**Hand-over after the visit to the rehabilitation clinic**

The clinic retrains people to walk after a stroke or spinal injury. It wants a ceiling-mounted body-weight support with a harness, an operator's console and a two-level step. Therapists must be able to stand on any side of the patient.

**Use**
- Carry up to 90 kg of a patient's weight, and catch a patient whose legs give way.
- Patients are 1.5 to 1.9 m tall. They rise from a chair, walk and climb both steps.
- Walking area on the level: at least 8 m by 1.5 m. Follow 1.5 m/s forwards and 1 m/s sideways.
- Support must feel steady while the body rises and falls 50 mm, twice a second.
- After a stop or a power cut, staff must get a hanging patient down without tools. If a drive has failed, they must still manage 0.4 m, on to a chair.
- Steps: no rise over 170 mm, 1,350 N on each.

**Room**
- Concrete ceiling, 4.41 m above the floor at its lowest. M12 anchors, which may land 10 mm out of line.
- Overhead equipment within 14 m by 4 m. The room is wider, so the console can stand beside it.
- 650 kg at most, console and step included.
- One 230 V, 16 A single-phase supply.
- The clinic's 24 inch screens have VESA 100 mounts.
- IEC 60601-1 applies.
- Two fitters work from a scaffold. The stairwell passes lengths up to 4 m.

**Business**
- About 12 systems a year, each ordered by one clinic for one room. Room lengths will differ.
- Parts and assembly should cost about 40,000 euros, so tooling must be rare.
- We are a small machine builder with a sheet-metal and machining shop. Our press brake folds 2 m, and we have nobody qualified for load-bearing welds.

# The design

**Where the bar has to go**

The support ends in a sling bar over the patient's head. Its hanging point sits about 0.26 m above the crown. That puts it at 2.16 m for a 1.9 m patient on the floor, near 2.45 m on the upper step, and about 1.45 m for a small patient on a chair. The load is 90 kg, or 883 N. Following 50 mm of rise and fall twice a second needs a peak speed of π × 2 × 50 = 314 mm/s.

**Keeping the motors off the moving parts**

A travelling bridge with a hoist is the obvious layout. A 3.3 m aluminium tube of 80 x 80 x 4 weighs 11 kg, and a 750 W motor with its worm gear nearly 8 kg more. All of that must follow every step, trailing power cables over 8 m.

Four ropes from the room's corners remove the moving mass, but they lie too flat. With the bar at 2 m in the middle of a 12.2 m room, each pulls 883 / (4 × 0.34) = 650 N.

I choose two rails with one rope each. The rope leaves a hoist drum at the far end, runs to a sprung pulley at the near end and returns to a near cart. It drops to a block on the bar, rises to a far cart and ends on a side winch shared by both ropes. Every motor stands still. The rope pulls each pair of carts equally towards both ends, so the travel drive meets only friction and inertia.

The rope lines are 3.28 m apart. In the middle the ropes lean 35.7 degrees, and tension is 883 / (4 × cos 35.7° × cos 13.9°) = 280 N. With the bar 0.85 m to one side, just past the edge of the walking area, the steeper rope reaches about 370 N, which I take as the working load.

**Sideways without fighting the weight**

The hoists could move the bar sideways by working against each other, but at 255 mm/s of loop depth they give only 255 / 0.58 = 440 mm/s. A separate winch is needed.

On a plain drum of 61.5 mm radius, the ropes' 370 and 160 N in that place would leave 210 × 0.0615 = 13 N m to hold. The 400 W servo with a 10:1 planetary gear is rated for 1.27 × 10 × 0.95 = 12 N m. So the winch has two spiral cones whose rope radius runs from 39 to 84 mm. The harder-pulling rope lies on the small radius: 370 × 0.039 against 160 × 0.084 leaves about 1 N m. The unequal winding also keeps the bar almost level. At 300 rpm the bar moves sideways at about 1.6 m/s.

**Lifting, and holding when power goes**

Each drum has a 65 mm radius, so 370 N asks for 24 N m. A 2.4 N m servo through a 40:1 worm gear gives 2.4 × 40 × 0.42 = 40 N m. A planetary gear would waste less, but then only the motor's brake would hold the patient. The worm locks itself. Lifting 90 kg at 314 mm/s takes 277 W, or 660 W through the worms, of the supply's 3,680 W.

**A spring in each rope**

A stiff rope would pass every hoist error to the patient. Each sprung pulley therefore works against 5 N/mm: 81,500 × 6.5⁴ / (8 × 72.5³ × 9.5). With 10 mm of preload, 740 N on the pulley gives (740 − 50) / 5 = 138 mm of its 180 mm stroke. A polyurethane buffer takes the last 38 mm in a fall, when I estimate 2 kN on the pulley and 1 kN in the rope. The 4 mm HMPE rope breaks at 15 kN. A potentiometer beside the spring reads the force.

**Carts that let the rope lean**

Each cart runs on four acetal rollers in the V-grooves of the rail's track. Its sheave tilts on a hollow 16 mm pin through which the rope passes, so leaning doesn't change the rope's path. A steel catch hooks over the track in case a roller fails.

The rope pulls the two carts of a rail apart with 370 × (1 − sin 16°) = 270 N. The drive belt holds them together, and a 3.5 kN link cable takes over if it lets go.

A 400 W servo with a 5:1 gear turns a 44-tooth pulley: 1.27 × 5 × 0.95 / 0.035 = 170 N, at up to 2.2 m/s. Even a tenth of the rope's tension lost in the sheaves is only 37 N.

**One die, and nothing welded**

The cost aim settles the rail. One system needs 24.4 m of it, so bought linear guides on a standard profile would be paid for along every metre. One extrusion in 6063 carries track, slots and screw cores in a single section, and it is the only piece with a die of its own. Sawn into 2 m modules, it passes the stairwell and suits other room lengths. The 3.3 m cross beam is the longest piece.

The rest needs no die or mould: laser-cut and folded sheet, plates cut and then drilled in jigs, blocks milled, rollers and sheaves turned. The bar's shells are sintered PA12, and the drums are turned PA6. The rail's side carriers are 1.74 m long, which the press brake can fold. No joint is welded. All four carts share the same pieces, and three drives share one type of servo.

**Hanging from imperfect anchors**

Twenty ceiling plates hold the rails and two hold the cross beam, each on three M12 anchors. Their slots give 11 mm either way across the line, and shims level them. Claws clamp the rail's ears, so a plate can sit anywhere along it. Along the rail a plate's holes leave only 1 mm, so the fitters use it as the drilling template.

**Wiring and getting the patient down**

The enclosure on the cross beam holds five drives, controller and safety relay. Hybrid cables droop from its upper corners to the hoist and travel motors, and sensor leads lie in the rail carriers. The bar reports by radio, so no lead reaches the patient. An isolating transformer feeds the computer and screen, and every sheet-metal panel that closes the console or the enclosure has its own earth lead.

A stop removes torque. The worms and spring brakes then hold everything. A hold-to-run button on the console feeds the hoists from a battery and pays out 750 mm in 38 s. That needs both hoists. For a failed drive, two buckles on the harness's back release 900 mm of strap each. The strap is doubled over its hook, so the patient sinks 450 mm.

**Order of work**

Ceiling plates go up first, then the rail modules. Carts slide on from the near end, followed by stops, carriers, belt idlers and spring units. Cross beam, winches and enclosure come next, then bar, harness, console and step. For service the enclosure's front cover comes off by six screws.

**Check against the brief**

- 90 kg: met by the hoists, 40 N m against 24; the strength of rails, carts and ceiling anchors is still to be worked out.
- Catching a fall: missed until the ropes have a service life, and still to be tested. Each side has a single rope, with no second one behind it. New, it breaks at 15 times the 1 kN of a fall, but bending wears it: ropes run over these sheaves and then pulled until they break must set a service life, after which the controller refuses new sessions until both ropes are changed.
- Area: met. Travel is 9.06 m between buffers. Sideways reach is about 0.8 m each way for the tallest patient on the level, and shrinks as the bar rises.
- Chair to upper step: met in the middle, with the hanging point between 1.12 and 2.80 m. Harness fit is to be tested, as the vest has one size.
- Walking speeds: met, 2.2 and 1.6 m/s.
- Steady support: to be tested. The hoists reach about 320 mm/s in the middle, against 314 needed, but only about 285 at the edge of the walking area, where the springs must take up the rest. The body outruns the bar there for 0.069 s in each swing, and gains 21.0 − 19.7 = 1.3 mm. A sprung pulley moves about as far, which changes the rope's pull by 1.3 × 5 / 2 = 3 N in 370.
- Getting down: met by layout with the battery, 750 mm. By hand, missed: 450 mm reach a chair 0.4 m down, but as it takes the weight, the springs draw the bar up by 102 / (cos 35.7° × cos 13.9°) = 130 mm. The spare straps must grow from 900 to at least 2 × (400 + 130) = 1,060 mm.
- Steps: rises of 146 and 140 mm, met; 1,350 N to be tested.
- Overhead space: met, 12.3 by 3.7 m over the ceiling plates, under the 4.41 m ceiling.
- Anchors: met across the line, 11 mm; along it only 1 mm, so they are drilled through the plates.
- Mass: to be weighed. Adding up the pieces gives about 580 kg, 70 under the limit.
- Supply: one 230 V, 16 A feed, but not enough for full power together. Servos, console and 24 V supply take 2,700 + 600 + 240 = 3,540 W of 3,680 before losses, so the controller must cap the drives' joint power; the peak draw of all five drives together is to be tested.
- Screen: met; a flat 6 mm plate carries the VESA 100 pattern.
- Stairwell, press brake and welding: met, with 3.3 m of 4, 1.74 m of 2 and no weld.
- Access round the patient: met; only console and step stand on the floor.
- Two fitters: to be tested; the heaviest overhead lift is the enclosure with its drives, which I estimate at 40 kg.
- IEC 60601-1: to be tested.
- Cost: not costed; parts and hours must be priced against the 40,000 euros. The single die, shared pieces and bought drives serve it.

**Open points**

The model that follows still lacks three things, which hold up its release: the ropes' service life, because a patient hangs on them, the longer spare straps and the power cap. The open sums and tests above come before release too.

design.py (build123d, millimetres) builds the pieces and their assembly, and ends with product, the parts list, where each made piece names the folder of its shop programs. Its other words: bodies: what moves as one, the first standing still; joins: how the copies of a body hold; joints: a tree, each at 0 in the pose drawn; stops: copies that meet at the end of a range; loops: pins that close a linkage; couples: gears, screws, belts and cables; springs: their two ends; cables: drawn only; order: each copy with the way it comes from, and how far; show: about six seconds of the product at work; stands: false if it is held, hung or bolted down; mounted: what a wall, door or bench holds; bends: pressed aside as the other moves; carries: the load of its use; yearly: how many are made in a year; spec: the ratings, loads, sizes and flows of such a product; drives: what moves each axis; tools: tool points with their payload; tolerances: datums, sizes and fits that matter, by piece. Part 1 of 6:

FILE: design.py
"""A ceiling-mounted cable robot that carries part of a patient's weight. x runs across the room, y along the rails, z up."""

import math
from bisect import bisect
from collections import defaultdict
from itertools import accumulate

from build123d import *


X, Y, Z = Vector(1, 0, 0), Vector(0, 1, 0), Vector(0, 0, 1)
CLEAR = {3: 3.4, 4: 4.5, 5: 5.5, 6: 6.6, 8: 9, 10: 11}  # clearance holes
SINK = {4: 8.96, 6: 13.44, 8: 17.92}  # ISO 10642 heads
LEAD_IN = 0.5

# Installation. Rail sizes are (u, w): outward from the end plate's outer edge, and up from the rail's top.
HALF_WIDTH, RAIL_TOP = 1750, 4400
MODULE, MODULES, STUB = 2000, 6, 200
ROPE_D, ROPE_U, ROPE_W = 4, -110, -115  # the line on which the rope runs to the carts, and on which their forks tilt
NODE_Y, NODE_Z, SHEAVE_SPAN = 7440, 2000, 1514
ROPE_X, ROPE_Z = HALF_WIDTH + ROPE_U, RAIL_TOP + ROPE_W
TILT = math.degrees(math.atan2(ROPE_X, ROPE_Z - NODE_Z))
HANG = math.hypot(ROPE_X, ROPE_Z - NODE_Z)
ROPE_RANGE, TILT_RANGE, NODE_RANGE, SIDE_RANGE = [-600, 750], [-24, 30], 35, 900

# Rail section
RAIL_OUT, RAIL_IN, RAIL_BOX, LEG_IN, LEG_LOW, RAIL_WALL = -8, -88, -42, -38, -124, 3.5
EAR, EAR_T = 8, 5
RAIL_MID, LEG_MID = (RAIL_OUT + RAIL_IN) / 2, (RAIL_OUT + LEG_IN) / 2
SLOT_W, SLOT_MOUTH, SLOT_LIP, SLOT_WIDE, SLOT_DEEP = -22, 8.2, 3, 16.5, 10.5
TRACK_U, TRACK_W, TRACK_T, TRACK_HALF, TRACK_NECK = -58, -104, 18, 26, 12
TRACK_MOUTH, TRACK_FLOOR = 8, 1  # half widths of the 90 degree grooves in the track's top and bottom
TRACK_ROOT = TRACK_HALF - TRACK_MOUTH
CORES, CORE_D = [(-68, -12), (-32, -12), (-31, -56)], 6.8
DOWEL_D, DOWEL_L = 6, 24
FIX_W, SPLICE_W, SPLICE_Y = -68, (-68, -98), 100
CARRIER_L, CARRIER_T, CARRIER_TOP, CARRIER_LOW, CARRIER_LIP = 1740, 2, -58, -165, 38
WINDOW, WINDOW_W, WINDOW_PITCH, WINDOWS = (172, 40), -129, 200, 8
CARRIER_FIX, TROUGH, TROUGH_D = (-800, 0, 800), (-22, -150), 14
SPLICE_L, SPLICE_T, STRAP_WIDE, STRAP_W = 252, 4, 38, (-133, -150)
STRIP = (18, 2)
HANGER, HANGER_OFF, HANGER_Y, HANGER_PITCH, HANGERS = (255, 180, 10), 15, 335, 1285, 10
ANCHOR_SLOT, ANCHORS = (36, 14), [(113, 0), (-85, -65), (-85, 65)]
CLAW, CLAW_X, CLAW_Y, CLAW_HEEL, CLAW_RELIEF = (36, 80, 12), 58, 25, 6, 0.5
CATCHER_Y, CATCHER_PITCH, CATCHERS, CATCHER_WIDE, CATCHER_T = 1520, 1100, 10, 40, 3
END_PLATE, SPARE_HOLES = (260, 168, 10), [(-240, -62), (-240, -88), (-118, -88)]
STOP_Y, STOP_L, STOP_LOW, STOP_PITCH, BUFFER_L = (817, 11818), 36, -142, 22, 30
BUFFER_AT, SLOT_NUT_L = (-79, -143), 22
BUFFER_LIFT = 60  # the near buffer stands on a spacer bolt, and stops the cart short of the idler
BUFFER_Y = (STOP_Y[0] + STOP_L / 2 + BUFFER_LIFT + BUFFER_L, STOP_Y[1] - STOP_L / 2 - BUFFER_L)
SWITCH_U, SWITCH_W, SWITCH_GAP, SWITCH_LEAD, END_SWITCH_L = -108, -66, 2, 100, 50  # it sees a cart SWITCH_LEAD before the buffer does

# Sheaves and their forks
SHEAVE_R, SPRING_SHEAVE_R, SHEAVE_W, SHEAVE_RIM, GROOVE_R = 45, 66, 16, 3, 2.2
FORK_W, FORK_GAP, AXLE_D, NODE_PIN_D = 28, 20, 12, 10
B6001, B6005, B6202, B6205, B3201, B30_8 = (12, 28, 8), (25, 47, 12), (15, 35, 11), (25, 52, 15), (12, 32, 16), (8, 22, 11)
PRESS, PRESS_IN_PLASTIC = 0.02, 0.08  # by which a seat is smaller than its bearing
SPACER_L = (FORK_GAP - B6001[2]) / 2 - 0.1
ROLLER_CLIP = (23, 1.1)  # DIN 472 for a 22 bore: the groove
CLIPS = {16: (12, 23, 1.3), AXLE_D: (9, 18.5, 1.1), NODE_PIN_D: (8, 16, 1)}  # DIN 6799, by the shaft: groove, outside, thickness
GUARD_GAP, GUARD_DEEP, GUARD_PIN = 1, 10, 4  # a guard stands this near to every sheave's rim, so that a slack rope can't leave the groove

CART, CART_X, CART_BACK = (290, 104, 12), 27, 35
ROLLER_D, ROLLER_W, ROLLER_TIP, ROLLER_Y = 40, 18, 2, (10, 230)
ECCENTRIC, ECCENTRIC_D, ECCENTRIC_L, ECCENTRIC_HEAD = 0.6, 12, 11.5, (17, 6)  # sets the play of the lower rollers
ROLLER_OFF = TRACK_ROOT + ROLLER_D / 2 + ROLLER_TIP + 0.1
TRACK_X, TRACK_Z = TRACK_U - ROPE_U, TRACK_W - ROPE_W
ROLLER_SPACER_L = TRACK_X - B30_8[2] / 2 - CART_X - CART[2]
CATCH_T, CATCH_L, CATCH_GAP, CATCH_HOOK, CATCH_FIX, CATCH_FIX_Z = 3, 120, 2, 16, (-45, 0, 45), 54
CATCH_Y = sum(ROLLER_Y) / 2
BLOCK_L, BLOCK_R, BLOCK_TOP, BLOCK_HEEL = 70, 18, 20.5, -14
BLOCK_FIX = [(y, z) for y in (-18, 18) for z in (-8, 12)]
CLAMP_FIX, CLAMP_T = [(x, y) for x in (-12.5, 12.5) for y in (-30, 30)], 8
EYE_Y, EYE_L, EYE_AXIS = 240, 26, 2.6
TILT_D, NEEDLE_D, NEEDLE_L, THRUST_T, TILT_PLAY = 16, 22, 12, 1.5, 0.4  # HK 1612
NEEDLE_SEAT, NEEDLE_SHOULDER = NEEDLE_D - 0.04, 19  # R7, as a drawn cup asks in light metal
TILT_JOURNAL, TILT_SEAT, TILT_BORE = TILT_D - 0.01, TILT_D - 0.05, 8
FORK_Y = BLOCK_L / 2 + THRUST_T + TILT_PLAY / 2
FORK_HUB, FORK_HUB_LOW, FORK_PILOT, FORK_REACH, FORK_PINS = 26, -13, 23, 64, (36, 50)
CART_Y = SHEAVE_SPAN / 2 + FORK_REACH + FORK_Y
TRAVEL = [BUFFER_Y[0] + CART_BACK - (NODE_Y - CART_Y), BUFFER_Y[1] - CART_BACK - (NODE_Y + CART_Y)]

# Toothed belt AT5 x 16 on 44 teeth, tensioned to 500 N so that its lower run sags 12 at most and clears the rope
BELT_T, BELT_WIDE, BELT_W, BELT_TEETH, BELT_R = 2.7, 16, -58, 44, 35
BELT_PITCH, BELT_BACK, CLAMP_TEETH, CLAMP_GROOVE, CLAMP_SQUEEZE = 5, 1.5, 14, 3.4, 0.2
IDLER_Y, IDLER_REACH, IDLER_FORK_H, TENSION_Z = 870, 70, 32, 9
TENSION_Y, TENSION_BLOCK, TENSION_FIX = 745, (36, 60, 70), (-23, 0, 23)

# Series spring, along y from the end plate: 5 N/mm
SPRING_LEAN = 24
SPRING_U, SPRING_W = ROPE_U - SPRING_SHEAVE_R * math.cos(math.radians(SPRING_LEAN)), ROPE_W + SPRING_SHEAVE_R * math.sin(math.radians(SPRING_LEAN))
TUBE_D, TUBE_WALL, TUBE_L, SPIGOT_L = 90, 3, 320, 8
CAP_D, CAP_T, TIE_R, TIE_ROD_L, SENSOR_R = 124, 15, 51, 360, 53
SENSOR_PLAY, SENSOR_TIP, BALL_COUPLING = 3, 18, (10, 22)  # the sensor's shoulder stands off the cap, and its rod ends in a floating coupling: thread, long
GUIDE_D, GUIDE_L, GUIDE_BUSH_D = 10, 200, 12  # the rod that keeps the slide from turning, opposite the sensor
PISTON_Y, PISTON_T, ROD_D, STROKE = 22, 15, 16, 180
PISTON_GUIDE, SPRING_BUFFER = 8, (25, 45, 125)  # the buffer takes a fall over the last 38 of the stroke: with the spring, 115 J and 2 kN a side
BUSH_D, BUSH_FLANGE, VENT_R, VENT_D = 20, 2, 26, 6
ROD_END, ROD_PIN, ROD_PIN_Y, ROD_PIN_PLAY = (12, 28), 6, 15, 0.3
SPRING_WIRE, SPRING_OD, SPRING_COILS, SPRING_FREE = 6.5, 79, 9.5, 285
SPRING_FITTED = TUBE_L - SPIGOT_L - PISTON_Y - PISTON_T
CLEVIS_Y, CLEVIS_BLOCK, CLEVIS_FIX, SPRING_SHEAVE_Y = TUBE_L + CAP_T + BUSH_FLANGE, (128, 30), 30, 450

# Drive end
BEAM, BEAM_WALL, BEAM_Y, BEAM_HALF = 80, 4, 12100, 1650
BEAM_FRONT, BEAM_BACK, BEAM_LOW = BEAM_Y - BEAM / 2, BEAM_Y + BEAM / 2, RAIL_TOP - BEAM
SLEEVE_D, SLEEVE_HOLE = 12, 12.05  # crush sleeves in the beam
BEAM_HANGER_X, BEAM_FIX_Z, CORNER_X = 1250, (4335, 4378), ROPE_X - SHEAVE_R
BRACKET_T, BRACKET_Y = 4, (12162, 12186)
GUARD_T, GUARD_WIDE = 2, 20  # the corner sheave's rope guard
HOLDER_X, HOLDER_Z = (870, 1120, 1370), 4356  # cable holders on the beam
WINCH_Y, WINCH_Z, WINCH_X, WINCH_T, WINCH_GAP = 11930, 4235, 1425, 15, 180
OUTER_X = WINCH_X + WINCH_GAP
ANCHOR_ROOM, WINCH_EAR = 24, 36  # the winch plates stay this far under the ceiling plates, whose M12 nuts and studs take 17, but for an ear at the beam
TIE_BAR_D, TIE_SPIGOT, TIE_AT = 16, 12, 58.5
DRUM_R, DRUM_L, DRUM_HUB, DRUM_PITCH, DRUM_ANCHOR, DRUM_TURNS, DRUM_SPACER = 65, 155, 15, 6, 24, 9, 13
GROOVE_WIDE = 4.1
DRUM_X, DRUM_FLOAT = OUTER_X + WINCH_T - B6005[2] - DRUM_SPACER - DRUM_L, 1
DRUM_PLAY, SHAFT_CLIP, SWITCH_SPACER = 1.2, (23.9, 1.3), 8  # a wave washer gives the drum room to swell; DIN 471 for a 25 shaft: the groove
SHAFT_D, KEY = 25, (8, 7, 4)  # DIN 6885: wide, high, depth in the shaft
WORM_RATIO, WORM_CENTRES, WORM_HALF, WORM_FLANGE, WORM_INPUT, WORM_PILOT, WORM_PCD = 40, 50, 46, 120, 80, 70, 90  # NMRV 050
WORM_FLANGE_T, WORM_RECESS, CENTRING_D = 9, 5, 60  # its output flange has a centring recess and four plain holes
WORM_X = WINCH_X - WINCH_T - WORM_FLANGE
MAIN_MOTOR = dict(side=80, length=165, pilot=70, pcd=90, screw=6, shaft=19, reach=35, key=6)  # 80 mm servo flange
SMALL_MOTOR = dict(side=60, length=150, pilot=50, pcd=70, screw=5, shaft=14, reach=30, key=5)  # 60 mm servo flange
PLANET_L, PLANET_PILOT, PLANET_PCD, PLANET_SHAFT, PLANET_REACH = 75, 40, 52, 14, 35  # 60 mm planetary gearbox
MOTOR_FLANGE, PLUG_L, TROLLEY_RATIO, SIDE_RATIO = 8, 50, 5, 10
PULLEY_Y, PULLEY_Z, PULLEY_W = 11990, RAIL_TOP + BELT_W, 22
COUPLING, COUPLING_GAP, SHAFT_STUB = (30, 45), 3, 24
JACK_X = WINCH_X - WINCH_T + PLANET_REACH + 5

# Variable-radius winch
SIDE_Y, SIDE_Z, SIDE_HALF, SIDE_BACK_T, SIDE_FIX_X = 11945, 4275, 105, 15, 90
SIDE_REAR = BEAM_FRONT - SIDE_BACK_T - SIDE_Y
CONE_L, CONE_R, CONE_PITCH, CONE_STEP, CONE_WALL, CONE_RECESS = 72, 86, 8, 9, 3, (148, 14)
CONE_SLOPE = CONE_STEP / CONE_PITCH
CONE_ANCHOR, DEAD_TURNS, SPIRAL_CUTTER = 7, 2.25, (25, 5)
CONE_RIM = CONE_ANCHOR + DEAD_TURNS * CONE_PITCH  # from the large face to where the rope leaves at the end of the range
CONE_MID = CONE_RIM + SIDE_RANGE / 360 * CONE_PITCH  # and to where it leaves with the bar in the room's middle
CONE_EDGE = CONE_RIM + (CONE_WALL - ROPE_D / 2) / CONE_SLOPE  # and to where the slope begins: the rope lies flush with rim and slope
NOTCH_R, NOTCH_WIDE, NOTCH_DEEP, NOTCH_TURN = 30, 10, 10, 80
BOLLARD_AT, BOLLARD, BOLLARD_HEAD = (55, 20), (12, 6), (22, 2.5)
CONE_SPACER_L, CONE_KEY_L, SIDE_PLAY = 26, 100, 0.3
SIDE_BLOCK, SIDE_SHOULDER, SIDE_BLOCK_FIX, SIDE_BLOCK_EDGE = (76, 62), 46, 28, [(x, z) for x in (-24, 24) for z in (-14, -48)]
KEEPER_T, KEEPER_R, KEEPER_FIX, KEEPER_ANGLES, KEEPER_GAP, KEEPER_PLATE_T, KEEPER_ARM = 12, 118, (96, 110), (0, 180, 270), 0.8, 10, 24
LIMIT_SWITCH, LIMIT_HUB, LIMIT_FIX = (100, 40), 8, [(s * SIDE_BLOCK_FIX, s * SIDE_BLOCK_FIX) for s in (-1, 1)]
OLDHAM, OLDHAM_HUB, OLDHAM_PLAY = (38, 40), 15, 1  # each shaft ends OLDHAM_PLAY short of the slider
SIDE_MOTOR_Z, SIDE_MOTOR_T, SIDE_MOTOR_FIX, SIDE_MOTOR_PINS = 4016, 15, 30, 15

# Overhead enclosure
BOX_HALF, BOX_FRONT, BOX_LOW, BOX_TOP, SHEET, CORNER_R, LIP = 735, 11810, 3670, 4355, 2, 16, 25
BOX_NOTCH = (12045, 4205)
WALL_X, WALL_FRONT, COVER_RETURN = BOX_HALF - SHEET, BOX_FRONT + 22, BOX_FRONT + 50  # the cover's returns lap over the side walls
TAB_X, TAB_Z, ROOF_REAR = 710, (4321, 4351), 12038
COVER_FIX = [(COVER_RETURN - 12, z) for z in (3730, 4010, 4290)]
BOX_FIX_X = (-600, -300, 300, 600)
BOX_SIDE_FIX = [(BEAM_BACK - 14, 3760), (BEAM_BACK - 14, 4150), (11880, BOX_LOW + 16), (12060, BOX_LOW + 16)]
ROOF_FIX = [(11910, BOX_TOP - 16), (12010, BOX_TOP - 16)]
GLANDS, GLAND_D = [(11885, 4300), (11935, 4300)], 32
CLINCH_D = 5.4  # the hole for an M4 clinch nut
DRIVE, DRIVE_Z, DRIVE_X = (55, 160, 170), 4040, (-620, -540, 300, 540, 620)
DIN_Z, DIN_L, DIN_FIX = 3800, 1000, (-480, -160, 160, 480)
FAN_AT, FAN, FAN_FIX = (-540, 11960), (120, 25), 105
RESISTOR_AT, RESISTOR = (-330, 4040), (60, 30, 200)
SOCKET_D, BOX_SOCKETS = 20, [(-660, 3740), (600, 3740), (660, 3740)]
SOCKET_L, EAR_SHEET = 25, 2
STUD_D, STUD_L, TOOTHED_T, EYE_T = 6, 16, 0.7, 2  # earth studs
CHASSIS_EARTH, WALL_EARTH, COVER_EARTH, ROOF_EARTH, BEAM_EARTH = (-540, 3870), (12040, 3890), (-600, 3960), (-450, 11960), -400
RAIL_UNITS = {"Mains terminals": (-440, 50, 60, 50), "Circuit breaker": (-385, 36, 90, 75), "Mains filter": (-330, 50, 110, 90), "Contactor": (-270, 45, 78, 86), "Power supply": (-150, 60, 125, 120),
              "Battery unit": (-50, 120, 125, 120), "Lowering contactor": (40, 45, 78, 86), "Lowering converter": (95, 55, 110, 100), "Safety relay": (165, 67.5, 100, 115),
              "Controller": (275, 140, 100, 90), "Input terminals": (386, 72, 100, 70), "Radio receiver": (440, 22.5, 90, 70)}  # x, wide, high, deep
CONTACTOR_PITCH = 50

# Sling bar, about the node pin
BAR_SHEAVE, LUG_R, BAR_BLOCK_W, LUG_L, LUG_PLAY = 92, 10, 25, 32, 0.15
YOKE, YOKE_GAP, YOKE_FLOOR = (24, 40, 36), 25.6, -14
COLLAR_L = 12
HUB, HUB_TOP, HUB_HOLE = (60, 40, 36), -42, 26
HUB_FIX = [(x, z) for x in (-23, 23) for z in (-52, -70)]
CORE_T, RING_X, RING_Z, RING_T, RING_SLOT = 4, 185, -124, 4, -177
HOOK_SLOT, SLOT_H, SLOT_BAR = -213, 12, 7
HOOK_WIDE, HOOK_T, HOOK_NOSE, HOOK_MOUTH = 22, 4, 6, 16
SHELL_WALL, SHELL_FIX, BUTTON_X, BUTTON_Z, BAR_FITTING_L = 2.5, (120, -112), 122, -63, 24
BAR_ROWS = [(0, -150, -34, 40), (60, -150, -43, 40), (120, -150, -66, 38), (180, -150, -86, 36), (222, -150, -102, 34), (248, -150, -110, 32)]  # x, bottom, top, half width
BOARD_PLUGS = {"cell": (-22, -16), "charge": (-6, -16), "switches": (18, -16)}
BOARD, BOARD_R, BOARD_FIX, BOARD_Z, BOARD_LIFT = (76, 40, 1.6), 2, [(x, y) for x in (-33.5, 33.5) for y in (-15.5, 15.5)], -108, 3
PACK, PACK_FIX, PACK_Z = (70, 22, 20), 41, -122

# Harness, in heights above the floor
VEST, VEST_R, VEST_T, VEST_Z = (175, 115), 95, 4, (875, 1235)
WEB_T, WEB_WIDE, WEB_R, WEB_X, CHEST_Z, STRAP_LEAN = 2, 30, 2.9, 85, 1380, 9
BELT_WEB = 50  # the waist belt and the cuff straps: the other straps are box-stitched across this width. Polyester webbing, 15 kN at 30 wide and 25 kN at 50
BUCKLE, BUCKLE_BAR, BUCKLE_GAP, BUCKLE_Z, LEG_BUCKLE_Z = (44, 3), 3.5, 6, 1200, 920  # long, thick over the webbing
BELT_Z, FLAP, STRAP_LOW, JOGGLE_Z = (955, 1108), (56, 96), 950, (1145, 1165)
LOWERING_BUCKLE, LOWERING_Z, TAIL_Z, TAIL_OFF, TAIL_PITCH, TAIL_LAYERS, TAIL_KEEPER = (70, 16), 1290, (1040, 1250), 10, 8, 4, (1060, 25, 1.5)  # long, window; keeper: height, wide, thick
CUFF_WRAP, CUFF_STRAP_WRAP, CUFF_STRAP_Z = 359, 356, 90
CUFF_R, CUFF_H, CUFF_X, CUFF_Z, LEG_STRAP_L = 85, 165, 90, (665, 575), 350

# Console
CONSOLE_AT, CONSOLE, CONSOLE_LOW = (2065, 9010, 0), (345, 200, 1245), 45
DECK_FIX_Y, DOOR_FIX_X, FEET = (-130, 130), (-260, 260), [(x, y) for x in (-245, 245) for y in (-175, 175)]
FOOT_PAD, FOOT_STEM, FOOT_TOP, ANCHOR_TOP = 36, 16, 62, 78  # the feet are hollow, and an M8 anchor in the floor passes through each
DOOR_Z, REAR_FIX_Y, PANEL_FIX_Z, DOOR_FIX_Z, DOOR_GRIPS = (345, 1242), 15, (110, 300), (420, 800), [(-220, 900), (220, 900)]  # the door stands on the socket panel
SIDE_VENT, SIDE_VENT_Z, SIDE_VENTS, VENT_PITCH, CLIP_AT, CLIP_REACH, CLIP_R, CLIP_T = (30, 6), 1195, 19, 14, (-90, 870), 16, 6.5, 1.5
REAR_VENT, REAR_VENT_Z, REAR_VENTS = (90, 6), (150, 1120), 17
RISER, TOP_T, TOP_FIX = (620, 330, 25), 6, [(x, y) for x in (-290, 290) for y in (-120, 120)]
DESK_Z = CONSOLE[2] + RISER[2] + TOP_T
MAIN_SWITCH_AT, STOP_AT, LEAD_HOLE, LEAD_HOLE_D = (-235, 228), (215, -100), (10, 90), 24
PANEL_D, PANEL_L, COLLAR_T, LOWER_AT = 22, 50, 2, (180, 100)
POST_X, POST_D, POST_PLAY, POST_L, POST_BASE, POST_BASE_FIX = 10, 30, 0.2, 325, (160, 120, 20), 110
SCREEN, SCREEN_X, SCREEN_Z, VESA, VESA_T, ARM = (550, 312, 40), 110, 1562, 100, 6, (44, 36)
SHELF, SHELF_Z = (320, 380, 45), 1150
SHELF_ARM, SHELF_ARM_Y, SHELF_FIX = (305, 10, 40), (-130, 130), (22, 183)
PC, PC_AT, TRANSFORMER, TRANSFORMER_AT = (180, 260, 300), (110, 0), (150, 150, 130), (-140, 40)
CONSOLE_SOCKETS = [(-200, 260), (-140, 260), (200, 260)]
SHELL_EARTH, PANEL_EARTH, DOOR_EARTH, DECK_EARTH = (100, 340), (-270, 240), (-270, 420), (-60, 165)
EARTH_BAR, EARTH_BAR_AT, EARTH_BAR_FIX, EARTH_WAYS = (100, 12, 10), (-170, 310), (-45, 45), range(-35, 36, 10)
REMOTE, REMOTE_AT, REMOTE_LID, REMOTE_WALL = (226, 56, 32), (-160, -50), 4, 2.5
REMOTE_FIX, REMOTE_BOARD_X, REMOTE_PACK_X, REMOTE_JACK = [(x, y) for x in (-106, 106) for y in (-19, 19)], 26, -62, (-19, 15)
REMOTE_STOP, KEYPAD_TAIL_X, REMOTE_SWITCH, REMOTE_SWITCH_L = (16, 28), 72, (76, 16), 13
TRANSMITTER, TRANSMITTER_Y, TRANSMITTER_FIX = (60, 12, 24), 18.5, 24  # it lies beside the pack

# Two-level step
STEP_AT, LOW_STEP, HIGH_STEP, MAT_INSET = (-15, 5062), (650, 960), (630, 430), 12
TREAD_T, MAT_T, TRAY_T, TRAY_H, TREAD_OVER, LEG, FOOT = 12, 2, 3, 106, 10, (24, 125), (20, 4)
LEG_INSET, SKIRT_FIX = TREAD_OVER + TRAY_T + LEG[0] / 2, 92  # each leg is screwed to both skirts
STEP_H = FOOT[1] + LEG[1] + TRAY_T + TREAD_T + MAT_T
STAIR_H = 2 * STEP_H - MAT_T - FOOT[1]
GRIP, GRIP_DROP, GRIP_X = (150, 26), 26, 168


# ---------------------------------------------------------------- sketches and features


def outline(*corners):
    """A face from corners (x, y) or (x, y, radius)."""
    points, stops = [Vector(*c[:2]) for c in corners], []
    for k, p in enumerate(points):
        r = corners[k][2] if len(corners[k]) > 2 else 0
        a, b = (points[k - 1] - p).normalized(), (points[(k + 1) % len(points)] - p).normalized()
        half = math.radians(a.get_angle(b)) / 2
        stops.append((p + a * (r / math.tan(half)), p + (a + b).normalized() * (r / math.sin(half) - r), p + b * (r / math.tan(half))) if r else (p,))
    edges = []
    for here, there in zip(stops, stops[1:] + stops[:1]):
        if len(here) == 3:
            edges.append(Edge.make_three_point_arc(*here))
        if (there[0] - here[-1]).length > 1e-6:
            edges.append(Edge.make_line(here[-1], there[0]))
    face = Face(Wire(edges))
    return face if face.normal_at().Z > 0 else -face


def rectangle(x0, x1, y0, y1, r=0):
    return outline((x0, y0, r), (x1, y0, r), (x1, y1, r), (x0, y1, r))


def folded(t, r, *path):
    """The section of a sheet t thick along its middle line, with the inner bend radius r, or that of a point (x, y, r)."""
    points, sides = [Vector(*p[:2]) for p in path], ([], [])
    for k, p in enumerate(points):
        a = (p - points[k - 1] if k else points[1] - p).normalized()
        b = (points[k + 1] - p).normalized() if k < len(points) - 1 else a
        out, turn, inner = Z.cross(a + b) * (t / 2 / (1 + a.dot(b))), a.cross(b).Z, path[k][2] if len(path[k]) > 2 else r
        for side, hand in zip(sides, (1, -1)):
            q = p + out * hand
            side.append((q.X, q.Y, 0 if abs(turn) < 1e-9 else inner + t * (turn * hand < 0)))
    return outline(*sides[0], *sides[1][::-1])


def nose(a, b, centre, r):
    """The rounded corner between a and b whose arc lies about centre."""
    a, b, c = Vector(*a[:2]), Vector(*b[:2]), Vector(*centre)
    hand = math.copysign(1, (c - a).cross(b - a).Z)
    u, v = ((c - p).normalized().rotate(Axis.Z, -s * hand * math.degrees(math.asin(r / (c - p).length))) for p, s in ((a, 1), (b, -1)))
    corner = a + u * ((b - a).cross(v).Z / u.cross(v).Z)
    return corner.X, corner.Y, r


def ring_of(r, count=4, first=45):
    return [(r * math.cos(a), r * math.sin(a)) for a in (math.radians(first + 360 * k / count) for k in range(count))]


def crescent(inner, outer, start, end):
    """A part of a ring about the origin, between two angles."""
    arcs = [[X.rotate(Axis.Z, a) * r for a in (start, (start + end) / 2, end)[::way]] for r, way in ((outer, 1), (inner, -1))]
    return Face(Wire([edge for arc, other in (arcs, arcs[::-1]) for edge in (Edge.make_three_point_arc(*arc), Edge.make_line(arc[-1], other[0]))]))


def block(x0, x1, y0, y1, z0, z1, mode=Mode.ADD):
    with Locations(((x0 + x1) / 2, (y0 + y1) / 2, (z0 + z1) / 2)):
        Box(abs(x1 - x0), abs(y1 - y0), abs(z1 - z0), mode=mode)


def bosses(d, length, way, *points, mode=Mode.ADD):
    """Cylinders that start at the points and run along way."""
    with Locations(*[Plane(origin=p, z_dir=way) for p in points]):
        Cylinder(d / 2, length, align=(Align.CENTER, Align.CENTER, Align.MIN), mode=mode)


def holes(d, depth, way, *points):
    bosses(d, depth, way, *points, mode=Mode.SUBTRACT)


def sinks(d, rim, way, *points):
    """90 degree countersinks or lead-ins, rim across, on holes of diameter d."""
    with Locations(*[Plane(origin=p, z_dir=way) for p in points]):
        Cone(rim / 2, d / 2, (rim - d) / 2, align=(Align.CENTER, Align.CENTER, Align.MIN), mode=Mode.SUBTRACT)


def drill_points(d, way, *points):
    with Locations(*[Plane(origin=p, z_dir=way) for p in points]):
        Cone(d / 2, 0, 0.3 * d, align=(Align.CENTER, Align.CENTER, Align.MIN), mode=Mode.SUBTRACT)


def seats(d, depth, way, *points):
    """Reamed or bored holes with their lead-in."""
    holes(d, depth, way, *points)
    sinks(d, d + 2 * LEAD_IN, way, *points)


def turned(*profile, mode=Mode.ADD):
    """Revolves corners (r, z) about Z."""
    revolve(Plane.XZ * outline(*profile), Axis.Z, mode=mode)


def hexagon(across, z0, z1, mode=Mode.ADD):
    extrude(Plane.XY.offset(z0) * outline(*ring_of(across / math.sqrt(3), 6, 0)), z1 - z0, mode=mode)


def sheet_of(face, t, plane=Plane.XY, mode=Mode.ADD):
    """Extrudes a face evenly to both sides of plane."""
    extrude(plane.offset(-t / 2) * face, t, mode=mode)


def slots(plane, depth, length, width, *centres, upright=False):
    """Round-ended slots, cut evenly to both sides of plane."""
    a, b = (width / 2, length / 2) if upright else (length / 2, width / 2)
    extrude([plane.offset(-depth / 2) * rectangle(x - a, x + a, y - b, y + b, width / 2) for x, y in centres], depth, mode=Mode.SUBTRACT)


def key_seat(d, key, z, length):
    """A round-ended keyway on the +X side of a shaft along Z."""
    extrude(Plane.YZ.offset(d / 2 - key[2]) * rectangle(-key[0] / 2, key[0] / 2, z - length / 2, z + length / 2, key[0] / 2), d, mode=Mode.SUBTRACT)


def hub_keyway(d, key, z0, z1):
    block(0, keyway_top(d, key), -key[0] / 2, key[0] / 2, z0, z1, Mode.SUBTRACT)


def keyway_top(d, key):
    return d / 2 + key[1] - key[2] + 0.3


def groove_turn(wall, pitch, z0, start=0, sweep=360):
    """A turn of a right-hand rope groove that starts at z0 and at that angle from +X; wall(z) gives the corners (radius, half width) of its side."""
    sections = []
    for angle in range(0, sweep + 1, 15):
        z, out = z0 + pitch * angle / 360, X.rotate(Axis.Z, start + angle)
        sections.append(Wire.make_polygon([out * r + Z * (z + s * half) for s in (-1, 1) for r, half in wall(z)[::-s]]))
    return Solid.make_loft(sections)


def section(x, y0, y1, z0, z1, n, mid, slope, side):
    """The outline across X at x: y0 to y1 wide at height mid, z0 to z1 high. n: 2 an ellipse, 3 full, 6 nearly square; (above, below) if they differ. Both halves lean in from mid by slope, the draft."""
    y, half, edges = (y0 + y1) / 2, (y1 - y0) / 2, []
    for high, power in zip((z1 - mid, z0 - mid), n if isinstance(n, tuple) else (n, n)):
        if abs(high) < 1e-6:
            edges.append(Edge.make_line((x, y1, mid), (x, y0, mid)))
            continue
        lean = min(slope * abs(high), 0.6 * half)
        turns = [k * math.pi / 400 for k in range(401)]
        rise = [abs(math.sin(t)) ** (2 / power) if 0 < k < 400 else 0 for k, t in enumerate(turns)]
        fine = [Vector(x, y + (half - lean * r) * math.copysign(abs(math.cos(t)) ** (2 / power), math.cos(t)), mid + high * r) for t, r in zip(turns, rise)]
        run = [0, *accumulate((b - a).length for a, b in zip(fine, fine[1:]))]
        spots = [(bisect(run, s := run[-1] * k / 12) - 1, s) for k in range(1, 12)]
        points = [fine[0], *(fine[i] + (fine[i + 1] - fine[i]) * ((s - run[i]) / (run[i + 1] - run[i])) for i, s in spots), fine[-1]]
        ways = [Vector(0, -lean, way * high).normalized() * (run[-1] / 12) for way in (1, -1)]
        edges.append(Edge.make_spline(points, ways, parameters=list(range(13)), scale=False))
    return Wire([edges[side < 0], Edge.make_line((x, y0, mid), (x, y1, mid))] if side else edges)


def rounded(s, depth, how):
    """Rows that close the end s over depth: a "dome", a barrel about "y" or "z" (which narrows at its tip, for draft), or "flat" with an edge of that radius."""
    x, y0, y1, z0, z1, n, mid = s
    y, out = (y0 + y1) / 2, []
    for f in (0.12, 0.2, 0.3, 0.4, 0.5, 0.6, 0.7, 0.8, 0.87, 0.93, 0.97, 0.99, 1):
        fy, fz = {"dome": (f, f), "y": (1, f), "z": (f, 1 - (1 - f) ** 4 * 1.3), "flat": (1, 1)}[how]
        edge = abs(depth) * (1 - f) * (how == "flat")
        out.append((x + depth * (1 - math.sqrt(1 - f * f)), y + (y0 - y) * fy + edge, y + (y1 - y) * fy - edge, mid + (z0 - mid) * fz + edge, mid + (z1 - mid) * fz - edge, n, mid))
    return out


def even(rows):
    """Rows at even steps, on curves that pass through the given ones and never overshoot them: a loft through uneven sections bulges."""
    flat = [(*r[:5], *(r[5] if isinstance(r[5], tuple) else (r[5], r[5])), r[6]) for r in rows]
    steps = [math.hypot(b[0] - a[0], max(abs(v - u) for u, v in zip(a[1:5], b[1:5]))) for a, b in zip(flat, flat[1:])]
    rates = [[(v - u) / h for u, v in zip(a, b)] for a, b, h in zip(flat, flat[1:], steps)]
    slopes = [rates[0], *([2 * p * q / (p + q) if p * q > 0 else 0 for p, q in zip(a, b)] for a, b in zip(rates, rates[1:])), rates[-1]]
    out, count = [], min(max(round(sum(steps) / 15), 20), 40)
    for i in range(count):
        s, k = i * sum(steps) / (count - 1), 0
        while k < len(steps) - 1 and s > steps[k]:
            s, k = s - steps[k], k + 1
        t, h = s / steps[k], steps[k]
        r = [(1 + 2 * t) * (1 - t) ** 2 * a + t * (1 - t) ** 2 * h * p + t * t * (3 - 2 * t) * b + t * t * (t - 1) * h * q for a, b, p, q in zip(flat[k], flat[k + 1], slopes[k], slopes[k + 1])]
        out.append((*r[:5], (r[5], r[6]), r[7]))
    return out


def laid(rows, wall, start, end, past):
    rows = [(*r[:5], r[5] if len(r) > 5 else 2.5, r[6] if len(r) > 6 else (r[3] + r[4]) / 2) for r in rows]
    if wall:
        slope = lambda k, i: (rows[min(k + 1, len(rows) - 1)][i] - rows[max(k - 1, 0)][i]) / (rows[min(k + 1, len(rows) - 1)][0] - rows[max(k - 1, 0)][0])
        rows = [(r[0], *(r[i] + wall * math.hypot(1, slope(k, i)) * (1 if i % 2 else -1) for i in range(1, 5)), *r[5:]) for k, r in enumerate(rows)]
    for way, how in ((1, start), (-1, end)):
        first, rest = (rows[0], rows[1:]) if way > 0 else (rows[-1], rows[-2::-1])
        first = (first[0] + way * (wall if how else -past * bool(wall)), *first[1:])
        rows = ((rounded(first, way * max(how[0] - wall, 1), how[1]) if how else [first]) + rest)[::way]
    return even(rows)


def body(rows, wall=0.0, start=None, end=None, side=0, past=1.0, draft=1.5, at=Plane.XY):
    """A smooth solid along X through rows (x, y0, y1, z0, z1, n, mid); n and mid may be left off; mid = z0 (a flat bottom) is for solid bodies with square or dome ends only.
    start, end: (depth, "dome", "y", "z" or "flat") closes that end inside the first or last x, round or with an edge radius, and the next row lies further in than depth; None cuts it square and leaves it open.
    With wall: the room inside, which runs past an open end. side: 1 or -1 gives only what lies above or below mid; a room then reaches 1 past it, so that a half shell is the one less the other. at: where X, Y and Z lie."""
    rows = [(*r[:6], r[6] - side * bool(wall)) for r in laid(rows, wall, start, end, past)]
    near = [(rows[max(k - 1, 0)], rows[min(k + 1, len(rows) - 1)]) for k in range(len(rows))]
    steep = [min(math.hypot(1, max(abs(b[1] - a[1]), abs(b[2] - a[2])) / (b[0] - a[0])), 4) for a, b in near]
    return Solid.make_loft([at * section(*r, math.tan(math.radians(draft)) * s, side) for r, s in zip(rows, steep)])


# ---------------------------------------------------------------- rails


def tee_slot(at, along, inward):
    """The corners of a slot for 8 mm slot nuts, met while going along a face."""
    steps = [(-SLOT_MOUTH / 2, 0), (-SLOT_MOUTH / 2, SLOT_LIP), (-SLOT_WIDE / 2, SLOT_LIP), (-SLOT_WIDE / 2, SLOT_DEEP)]
    steps += [(-s, d) for s, d in steps[::-1]]
    return [(at[0] + along[0] * s + inward[0] * d, at[1] + along[1] * s + inward[1] * d) for s, d in steps]


def rail_outline():
    half, lip = TRACK_NECK / 2, [(TRACK_T / 2, TRACK_HALF), (TRACK_MOUTH, TRACK_HALF), (TRACK_FLOOR, TRACK_ROOT + TRACK_FLOOR)]
    upper = [*[(-u, w) for u, w in lip], *lip[::-1], (TRACK_T / 2, half)]
    track = [*[(u, -w) for u, w in upper[::-1]], *upper]
    return [(RAIL_IN - EAR, 0), (RAIL_OUT + EAR, 0), (RAIL_OUT + EAR, -EAR_T), (RAIL_OUT, -EAR_T), *tee_slot((RAIL_OUT, SLOT_W), (0, -1), (-1, 0)),
            (RAIL_OUT, LEG_LOW), *tee_slot((LEG_MID, LEG_LOW), (-1, 0), (0, 1)), (LEG_IN, LEG_LOW), (LEG_IN, TRACK_W - half),
            *[(TRACK_U + u, TRACK_W + w) for u, w in track], (LEG_IN, TRACK_W + half), (LEG_IN, RAIL_BOX), (RAIL_IN, RAIL_BOX),
            *tee_slot((RAIL_IN, SLOT_W), (0, 1), (1, 0)), (RAIL_IN, -EAR_T), (RAIL_IN - EAR, -EAR_T)]


def rail_voids():
    boss, house, low = 7, SLOT_DEEP + RAIL_WALL, RAIL_BOX + RAIL_WALL
    (u1, w1), (u2, _), (u3, w3) = CORES
    box = [(u1 + boss, -RAIL_WALL), (u2 - boss, -RAIL_WALL), (u2 - boss, w1 - boss), (RAIL_OUT - house, w1 - boss), (RAIL_OUT - house, low), (RAIL_IN + house, low), (RAIL_IN + house, w1 - boss), (u1 + boss, w1 - boss)]
    inner, outer = LEG_IN + RAIL_WALL, RAIL_OUT - 7  # the outer wall is thick for its threads
    leg = [(inner, RAIL_BOX), (outer, RAIL_BOX), (outer, LEG_LOW + house), (inner, LEG_LOW + house), (inner, w3 - boss), (u3 + boss, w3 - boss), (u3 + boss, w3 + boss), (inner, w3 + boss)]
    side, root = TRACK_T / 2 - RAIL_WALL, TRACK_ROOT - 5
    heads = [[(TRACK_U + u, TRACK_W + s * w) for u, w in ((-side, DOWEL_D), (side, DOWEL_D), (side, root + side), (0, root), (-side, root + side))] for s in (-1, 1)]
    return [box, leg, *heads]


def rail(length, fixings):
    with BuildPart() as p:
        with BuildSketch(Plane.XZ):
            add(outline(*rail_outline()))
            add([outline(*void) for void in rail_voids()], mode=Mode.SUBTRACT)
            with Locations(*CORES):
                Circle(CORE_D / 2, mode=Mode.SUBTRACT)
        extrude(amount=length / 2, both=True)
        ends = sorted({s * (length / 2 - SPLICE_Y) for s in (-1, 1)})
        holes(6, 8, -X, *[(RAIL_OUT, y, w) for y in ends for w in SPLICE_W], *[(RAIL_OUT, y, FIX_W) for y in fixings])
        for s in (-1, 1):
            holes(DOWEL_D, DOWEL_L / 2 + 3, Y * -s, (TRACK_U, s * length / 2, TRACK_W))
            drill_points(DOWEL_D, Y * -s, (TRACK_U, s * (length / 2 - DOWEL_L / 2 - 3), TRACK_W))
            if fixings:
                holes(8, 20, Y * -s, *[(u, s * length / 2, w) for u, w in CORES])
    return p.part


def make_rail():
    return rail(MODULE, CARRIER_FIX)


def make_rail_stub():
    return rail(STUB, ())


def make_wear_strip():
    """Faces the track toward the cart plates; a cart that hangs from its catch leans on it."""
    with BuildPart() as p:
        Box(STRIP[1], CARRIER_L, STRIP[0])
    return p.part


def make_carrier():
    """The slotted side carrier. It guards the rollers and carries the sensor cables."""
    t, web, half = CARRIER_T, RAIL_OUT + CARRIER_T / 2, CARRIER_L / 2 - 2 * CARRIER_T
    tab_low, tab_top = CARRIER_LOW + 3 * t, LEG_LOW - 3
    with BuildPart() as p:
        sheet_of(folded(t, t, (web, CARRIER_TOP), (web, CARRIER_LOW + t / 2), (RAIL_OUT - CARRIER_LIP, CARRIER_LOW + t / 2)), 2 * half, Plane.XZ)
        end = CARRIER_L / 2 - t / 2
        extrude(Plane.XY.offset(tab_low) * folded(t, t, (LEG_IN, -end), (web, -end), (web, end), (LEG_IN, end)), tab_top - tab_low)
        for k in range(WINDOWS):
            y = (k - (WINDOWS - 1) / 2) * WINDOW_PITCH
            sheet_of(rectangle(y - WINDOW[0] / 2, y + WINDOW[0] / 2, WINDOW_W - WINDOW[1] / 2, WINDOW_W + WINDOW[1] / 2, 4), 2 * t, Plane.YZ.offset(web), Mode.SUBTRACT)
        holes(CLEAR[6], t, X, *[(RAIL_OUT, (k - WINDOWS / 2) * WINDOW_PITCH, FIX_W) for k in range(WINDOWS + 1)])
        holes(TROUGH_D, CARRIER_L, Y, (TROUGH[0], -CARRIER_L / 2, TROUGH[1]))
    return p.part


def make_splice_plate():
    with BuildPart() as p:
        extrude(Plane.YZ * rectangle(-SPLICE_L / 2, SPLICE_L / 2, CARRIER_LOW + 5, CARRIER_TOP, 3), SPLICE_T)
        slots(Plane.YZ, 2 * SPLICE_T, 14, CLEAR[6], *[(s * SPLICE_Y, w) for s in (-1, 1) for w in SPLICE_W])
        slots(Plane.YZ, 2 * SPLICE_T, 50, CLEAR[6], *[(s * 55, FIX_W - drop) for s in (-1, 1) for drop in (0, 18)])
        holes(4, SPLICE_T, X, *[(0, 0, w) for w in STRAP_W])
    return p.part


def make_filler_plate():
    """Half a splice plate, between the end plate and the first carrier; x = 0 is its middle plane."""
    with BuildPart() as p:
        sheet_of(rectangle(2, SPLICE_L / 2, CARRIER_LOW + 5, CARRIER_TOP, 3), SPLICE_T, Plane.YZ)
        slots(Plane.YZ, SPLICE_T, 14, CLEAR[6], *[(SPLICE_Y, w) for w in SPLICE_W])
        slots(Plane.YZ, SPLICE_T, 50, CLEAR[6], *[(55, FIX_W - drop) for drop in (0, 18)])
        slots(Plane.YZ, SPLICE_T, 76, 14, (SPLICE_L / 4, STRAP_W[0]))
    return p.part


def make_joint_strap():
    """Carries the cable trough over the joint."""
    t = CARRIER_T
    with BuildPart() as p:
        sheet_of(folded(t, t, (t / 2, CARRIER_TOP), (t / 2, CARRIER_LOW + t / 2), (-CARRIER_LIP - SPLICE_T, CARRIER_LOW + t / 2)), STRAP_WIDE, Plane.XZ)
        holes(CLEAR[4], t, X, *[(0, 0, w) for w in STRAP_W])
    return p.part


def ceiling_plate(taps):
    """It hangs on three of the building's M12 anchors, and is shimmed level on them; its slots set the rail or beam in line, 11 either way."""
    w, l, t = HANGER
    with BuildPart() as p:
        extrude(rectangle(HANGER_OFF - w / 2, HANGER_OFF + w / 2, -l / 2, l / 2, 4), t)
        slots(Plane.XY, 2 * t, *ANCHOR_SLOT, *ANCHORS)
        holes(8, t, Z, *[(a * taps[0], b * taps[1], 0) for a in (-1, 1) for b in (-1, 1)])
    return p.part


def make_ceiling_plate():
    return ceiling_plate((CLAW_X, CLAW_Y))


def make_beam_plate():
    """Lies across the beam, so that its anchors stand before and behind it."""
    return ceiling_plate((CLAW_Y, CLAW_X))


def make_rail_claw():
    """Stands on its heel, so that its screws press it on the rail's ear; x = 0 is their line."""
    w, l, h = CLAW
    ear = RAIL_OUT + EAR - RAIL_MID - CLAW_X
    with BuildPart() as p:
        block(ear - EAR + 1, ear - EAR + 1 + w, -l / 2, l / 2, -h, 0)
        block(ear - EAR, ear + 0.5, -l / 2, l / 2, -EAR_T, 0, Mode.SUBTRACT)
        block(ear, ear - EAR + 1 + w - CLAW_HEEL, -l / 2, l / 2, -CLAW_RELIEF, 0, Mode.SUBTRACT)
        holes(CLEAR[8], h, -Z, (0, -CLAW_Y, 0), (0, CLAW_Y, 0))
    return p.part


def make_rope_catcher():
    """Reaches between the belt's runs and cradles the upper rope when it is slack."""
    u = RAIL_IN - CATCHER_T / 2
    with BuildPart() as p:
        sheet_of(folded(CATCHER_T, 4, (u, -EAR_T - 0.3), (u, -54), (-160, -54), (-198, -106), (-262, -106), (-288, -70)), CATCHER_WIDE, Plane.XZ)
        holes(CLEAR[6], CATCHER_T, -X, (RAIL_IN, 0, SLOT_W))
    return p.part


def sensor_spot():
    return SENSOR_R * math.cos(math.radians(SPRING_LEAN)), -SENSOR_R * math.sin(math.radians(SPRING_LEAN))


def make_end_plate():
    w, h, t = END_PLATE
    with BuildPart() as p:
        sheet_of(outline((0, 0, 3), (0, -h, 3), (-w, -h, 12), (-w, 0, 45)), t)
        holes(CLEAR[8], t, -Z, *[(u, v, t / 2) for u, v in CORES])
        holes(CLEAR[8], t, -Z, (SPRING_U, SPRING_W, t / 2))
        holes(CLEAR[6], t, -Z, *[(SPRING_U + a, SPRING_W + b, t / 2) for a, b in ring_of(TIE_R)])
        holes(CLEAR[5], t, -Z, (SPRING_U + sensor_spot()[0], SPRING_W + sensor_spot()[1], t / 2), *[(u, v, t / 2) for u, v in SPARE_HOLES])
    return p.part


def make_end_stop():
    """Its arm reaches under the track."""
    (u, w), half = BUFFER_AT, 11
    with BuildPart() as p:
        sheet_of(outline((RAIL_OUT - 2, LEG_LOW, 2), (LEG_IN, LEG_LOW), (LEG_IN - 8, w + half, 7), (u - half, w + half, 2), (u - half, w - half, 2), (LEG_IN - 10, w - half, 2), (LEG_IN + 2, STOP_LOW, 7), (RAIL_OUT - 2, STOP_LOW, 2)), STOP_L, Plane.XZ)
        holes(CLEAR[6], LEG_LOW - STOP_LOW, Z, *[(LEG_MID, s * STOP_PITCH / 2, STOP_LOW) for s in (-1, 1)])
        for s in (-1, 1):
            holes(6, 15, Y * -s, (BUFFER_AT[0], s * STOP_L / 2, BUFFER_AT[1]))
    return p.part


def make_switch_bracket():
    """Holds an end switch between the belt's runs, facing the cart plates."""
    t, u = CATCHER_T, RAIL_IN - CATCHER_T / 2
    with BuildPart() as p:
        sheet_of(folded(t, 4, (u, -EAR_T - 0.3), (u, SWITCH_W + 20), (SWITCH_U, SWITCH_W + 20), (SWITCH_U, SWITCH_W - 11)), 30, Plane.XZ)
        holes(CLEAR[6], t, -X, (RAIL_IN, 0, SLOT_W))
        holes(8.5, t, X, (SWITCH_U - t / 2, 0, SWITCH_W))
    return p.part


# ---------------------------------------------------------------- sheaves


def bearing_bore(size, half, tight=PRESS):
    """A bearing's seat, open toward +Z, with its shoulder below."""
    r, deep = (size[1] - tight) / 2, size[2] / 2
    return [(r + LEAD_IN, half), (r, half - LEAD_IN), (r, -deep), (r - 2, -deep), (r - 2, -half)]


def sheave(r):
    half, top, flare = SHEAVE_W / 2, r + SHEAVE_RIM, math.radians(25)
    apex = r - ROPE_D / 2 + GROOVE_R - GROOVE_R / math.sin(flare)
    mouth = (top - apex) * math.tan(flare)
    with BuildPart() as p:
        turned(*bearing_bore(B6001, half), (top - 1, -half), (top, 1 - half), (top, -mouth), (apex, 0, GROOVE_R), (top, mouth), (top, half - 1), (top - 1, half))
    return p.part


def make_sheave():
    return sheave(SHEAVE_R)


def make_spring_sheave():
    return sheave(SPRING_SHEAVE_R)


def make_belt_idler():
    half, lane, root = FORK_GAP / 2 - 0.5, BELT_WIDE / 2 + 0.25, BELT_R - BELT_T / 2
    with BuildPart() as p:
        turned(*bearing_bore(B6001, half), (BELT_R + 4, -half), (BELT_R + 4, -lane), (root, -lane), (root, lane), (BELT_R + 4, lane), (BELT_R + 4, half))
    return p.part


def sleeve(bore, d, length):
    with BuildPart() as p:
        turned((bore / 2, 0), (d / 2, 0), (d / 2, length), (bore / 2, length))
    return p.part


def make_sheave_spacer():
    return sleeve(AXLE_D + 0.2, 16, SPACER_L)

def headed_pin(d, grip):
    """A pin through a fork that is grip wide, centred on it, with a groove for a DIN 6799 clip."""
    r, half, (groove, _, clip) = d / 2 - (0.01 if d == AXLE_D else 0.025), grip / 2, CLIPS[d]
    near, far, end = -half - 0.1, -half - 0.15 - clip, -half - 3.5
    with BuildPart() as p:
        turned((0, half + 2.5), (d / 2 + 2, half + 2.5), (d / 2 + 2.5, half + 2), (d / 2 + 2.5, half), (r, half), (r, near + 0.3), (r - 0.3, near), (groove / 2, near), (groove / 2, far), (r, far), (r, end + LEAD_IN), (r - LEAD_IN, end), (0, end))
    return p.part


def make_sheave_axle():
    return headed_pin(AXLE_D, FORK_W)


def make_node_pin():
    return headed_pin(NODE_PIN_D, YOKE[1])


# ---------------------------------------------------------------- carts


UPPER_ROLLERS, LOWER_ROLLERS = ([(y, TRACK_Z + v * ROLLER_OFF) for y in ROLLER_Y] for v in (1, -1))
ECCENTRICS = [(y - ECCENTRIC, z) for y, z in LOWER_ROLLERS]


def make_cart_plate():
    """x = 0 is its middle plane; it is countersunk on both faces, and so fits all four carts."""
    l, h, t = CART
    with BuildPart() as p:
        sheet_of(rectangle(-CART_BACK, l - CART_BACK, TRACK_Z - h / 2, TRACK_Z + h / 2, 8), t, Plane.YZ)
        for d, spots in ((8, UPPER_ROLLERS), (6, [(CATCH_Y + y, CATCH_FIX_Z) for y in CATCH_FIX]), (5, [(EYE_Y, TRACK_Z)]), (ECCENTRIC_D, ECCENTRICS), (CLEAR[6], BLOCK_FIX)):
            holes(d, t, X, *[(-t / 2, y, z) for y, z in spots])
        for s in (-1, 1):
            sinks(ECCENTRIC_D, ECCENTRIC_D + 2 * LEAD_IN, X * -s, *[(s * t / 2, y, z) for y, z in ECCENTRICS])
            sinks(CLEAR[6], SINK[6], X * -s, *[(s * t / 2, y, z) for y, z in BLOCK_FIX])
    return p.part


def make_cart_catch():
    """Hooks over the track without touching it, and carries the cart if a roller fails."""
    t, face, head = CATCH_T, CART_X + CART[2], TRACK_Z + TRACK_HALF
    over, behind = head + CATCH_GAP + t / 2, TRACK_X + TRACK_T / 2 + CATCH_GAP + t / 2
    with BuildPart() as p:
        sheet_of(folded(t, t, (face + t / 2, TRACK_Z + CART[1] / 2), (face + t / 2, over), (behind, over), (behind, head - CATCH_HOOK)), CATCH_L, Plane.XZ)
        holes(CLEAR[6], t, X, *[(face, y, CATCH_FIX_Z) for y in CATCH_FIX])
    return p.part


def make_cart_roller():
    """The track's groove presses its tyre on to the bearing, which lies between a shoulder and a circlip."""
    half, top, (groove, wide) = ROLLER_W / 2, ROLLER_D / 2, ROLLER_CLIP
    foot = top + ROLLER_TIP - half
    with BuildPart() as p:
        turned(*bearing_bore(B30_8, half, PRESS_IN_PLASTIC), (foot, -half), (top, -ROLLER_TIP), (top, ROLLER_TIP), (foot, half))
        holes(groove, wide, Z, (0, 0, B30_8[2] / 2))
    return p.part


def make_roller_spacer():
    """Its foot bears on the cart plate, round the eccentric bush."""
    with BuildPart() as p:
        turned((4.1, 0), (9, 0), (9, 3), (6, 3), (6, ROLLER_SPACER_L), (4.1, ROLLER_SPACER_L))
    return p.part


def eccentric_profile():
    """z = 0 bears on the cart plate's open face; the hexagon, of which this is the section across flats, takes a common spanner there."""
    r, (flats, head) = ECCENTRIC_D / 2 - 0.015, ECCENTRIC_HEAD
    return [(0, -head), (flats / 2, -head), (flats / 2, 0), (r, 0), (r, ECCENTRIC_L - LEAD_IN), (r - LEAD_IN, ECCENTRIC_L), (0, ECCENTRIC_L)]


def make_eccentric_bush():
    flats, head = ECCENTRIC_HEAD
    with BuildPart() as p:
        turned(*eccentric_profile())
        hexagon(flats, -head, 0)
        holes(8.2, head + ECCENTRIC_L, Z, (ECCENTRIC, 0, -head))
    return p.part


def clamp_grooves():
    return [(k - (CLAMP_TEETH - 1) / 2) * BELT_PITCH for k in range(CLAMP_TEETH)]


CLAMP_LANE = BELT_WIDE / 2 + 0.5


def make_belt_clamp():
    """Its ribs stand between the belt's teeth and squeeze its back."""
    with BuildPart() as p:
        extrude(rectangle(-BLOCK_R, BLOCK_R, -BLOCK_L / 2 - 1, BLOCK_L / 2 + 1, 1), CLAMP_T)
        block(-CLAMP_LANE, CLAMP_LANE, -BLOCK_L, BLOCK_L, 0, BELT_BACK - CLAMP_SQUEEZE, Mode.SUBTRACT)
        for y in clamp_grooves():
            block(-BLOCK_R, BLOCK_R, y - CLAMP_GROOVE / 2, y + CLAMP_GROOVE / 2, 0, BELT_T, Mode.SUBTRACT)
        holes(CLEAR[5], CLAMP_T, -Z, *[(x, y, CLAMP_T) for x, y in CLAMP_FIX])
    return p.part


def make_pivot_block():
    with BuildPart() as p:
        sheet_of(outline((CART_X, BLOCK_TOP), (-BLOCK_R, BLOCK_TOP), (-BLOCK_R, -BLOCK_R, 12), (0, -BLOCK_R, 12), (CART_X, BLOCK_HEEL)), BLOCK_L, Plane.XZ)
        holes(NEEDLE_SHOULDER, BLOCK_L, -Y, (0, BLOCK_L / 2, 0))
        for s in (-1, 1):
            seats(NEEDLE_SEAT, NEEDLE_L + LEAD_IN, Y * -s, (0, s * BLOCK_L / 2, 0))
        holes(6, 17, -X, *[(CART_X, y, z) for y, z in BLOCK_FIX])
        holes(5, 12, -Z, *[(x, y, BLOCK_TOP) for x, y in CLAMP_FIX])
    return p.part


GUARD_R = SHEAVE_R + SHEAVE_RIM + GUARD_GAP
FORK_PIN_Z = GUARD_R + GUARD_DEEP / 2 - SHEAVE_R


def make_cart_fork():
    """x is the tilt axis, along which the rope arrives."""
    h = FORK_W / 2
    top, low = (FORK_PINS[1] + 8, h, 10), (0, -h - 4)
    with BuildPart() as p:
        sheet_of(outline((0, h), top, nose(top, low, (FORK_REACH, -SHEAVE_R), h), low), FORK_W, Plane.XZ)
        block(FORK_HUB, 2 * FORK_REACH, -FORK_GAP / 2, FORK_GAP / 2, -2 * SHEAVE_R, h, Mode.SUBTRACT)
        block(0, FORK_HUB, -FORK_GAP / 2, FORK_GAP / 2, -2 * SHEAVE_R, FORK_HUB_LOW, Mode.SUBTRACT)
        seats(AXLE_D, FORK_W, -Y, (FORK_REACH, h, -SHEAVE_R))
        holes(GUARD_PIN, FORK_W, -Y, *[(x, h, FORK_PIN_Z) for x in FORK_PINS])
        seats(TILT_SEAT, FORK_PILOT, X, (0, 0, 0))
        holes(TILT_BORE + 2, FORK_HUB, X, (0, 0, 0))
    return p.part


def make_fork_guard():
    """About the sheave's axis; it covers the rope from the fork's hub to 30 degrees above the sheave's middle."""
    inner, outer = GUARD_R, GUARD_R + GUARD_DEEP
    with BuildPart() as p:
        sheet_of(crescent(inner, outer, 30, 90), FORK_GAP - 0.2)
        sheet_of(rectangle(FORK_HUB + 1 - FORK_REACH, 0, inner, outer), FORK_GAP - 0.2)
        holes(GUARD_PIN, FORK_GAP, Z, *[(x - FORK_REACH, FORK_PIN_Z + SHEAVE_R, -FORK_GAP / 2) for x in FORK_PINS])
    return p.part


TILT_TAIL = 4  # from the clip's face to the pin's end


def tilt_pin_profile(d):
    """z = 0 is the pivot block's middle."""
    r, bore, (groove, _, clip), rear, front = d / 2, TILT_BORE / 2, CLIPS[TILT_D], -FORK_Y - TILT_TAIL, FORK_Y + FORK_PILOT
    edge, far = TILT_JOURNAL / 2 - LEAD_IN, -FORK_Y - clip - 0.05
    return [(bore + LEAD_IN, rear), (edge, rear), (r, rear + r - edge), (r, far), (groove / 2, far), (groove / 2, -FORK_Y), (r, -FORK_Y), (r, front - r + edge), (edge, front), (bore + LEAD_IN, front), (bore, front - LEAD_IN), (bore, rear + LEAD_IN)]


def make_tilt_pin():
    """Hollow, for the rope, and of one diameter: it is pressed into the fork, and the needles run on its hardened, ground journal. The rope draws the fork against the block."""
    with BuildPart() as p:
        turned(*tilt_pin_profile(TILT_JOURNAL))
    return p.part


def make_tension_block():
    w, l, h = TENSION_BLOCK
    with BuildPart() as p:
        block(RAIL_IN - w, RAIL_IN, -l / 2, l / 2, -EAR_T - 0.3 - h, -EAR_T - 0.3)
        holes(CLEAR[6], w, -X, *[(RAIL_IN, y, SLOT_W) for y in TENSION_FIX])
        holes(CLEAR[6], l, Y, *[(ROPE_U, -l / 2, BELT_W + s * TENSION_Z) for s in (-1, 1)])
    return p.part


def make_idler_fork():
    w, g, end, floor = FORK_W / 2, FORK_GAP / 2, IDLER_REACH + 14, 24
    with BuildPart() as p:
        sheet_of(outline((0, -w, 2), (end, -w), (end, -g), (floor, -g, 6.5), (floor, g, 6.5), (end, g), (end, w), (0, w, 2)), IDLER_FORK_H)
        seats(AXLE_D, FORK_W, -Y, (IDLER_REACH, w, 0))
        holes(6, floor + 1, X, (0, 0, -TENSION_Z), (0, 0, TENSION_Z))
    return p.part


# ---------------------------------------------------------------- series springs

SPIGOT_R = TUBE_D / 2 - TUBE_WALL - 0.2
ROD_COLLAR = SPRING_FITTED - STROKE
ROD_L = CLEVIS_Y - PISTON_Y - PISTON_T


def make_spring_tube():
    return sleeve(TUBE_D - 2 * TUBE_WALL, TUBE_D, TUBE_L)


def make_tube_spigot():
    with BuildPart() as p:
        turned((4, 0), (SPIGOT_R, 0), (SPIGOT_R, SPIGOT_L - 1), (SPIGOT_R - 1, SPIGOT_L), (4, SPIGOT_L))
    return p.part
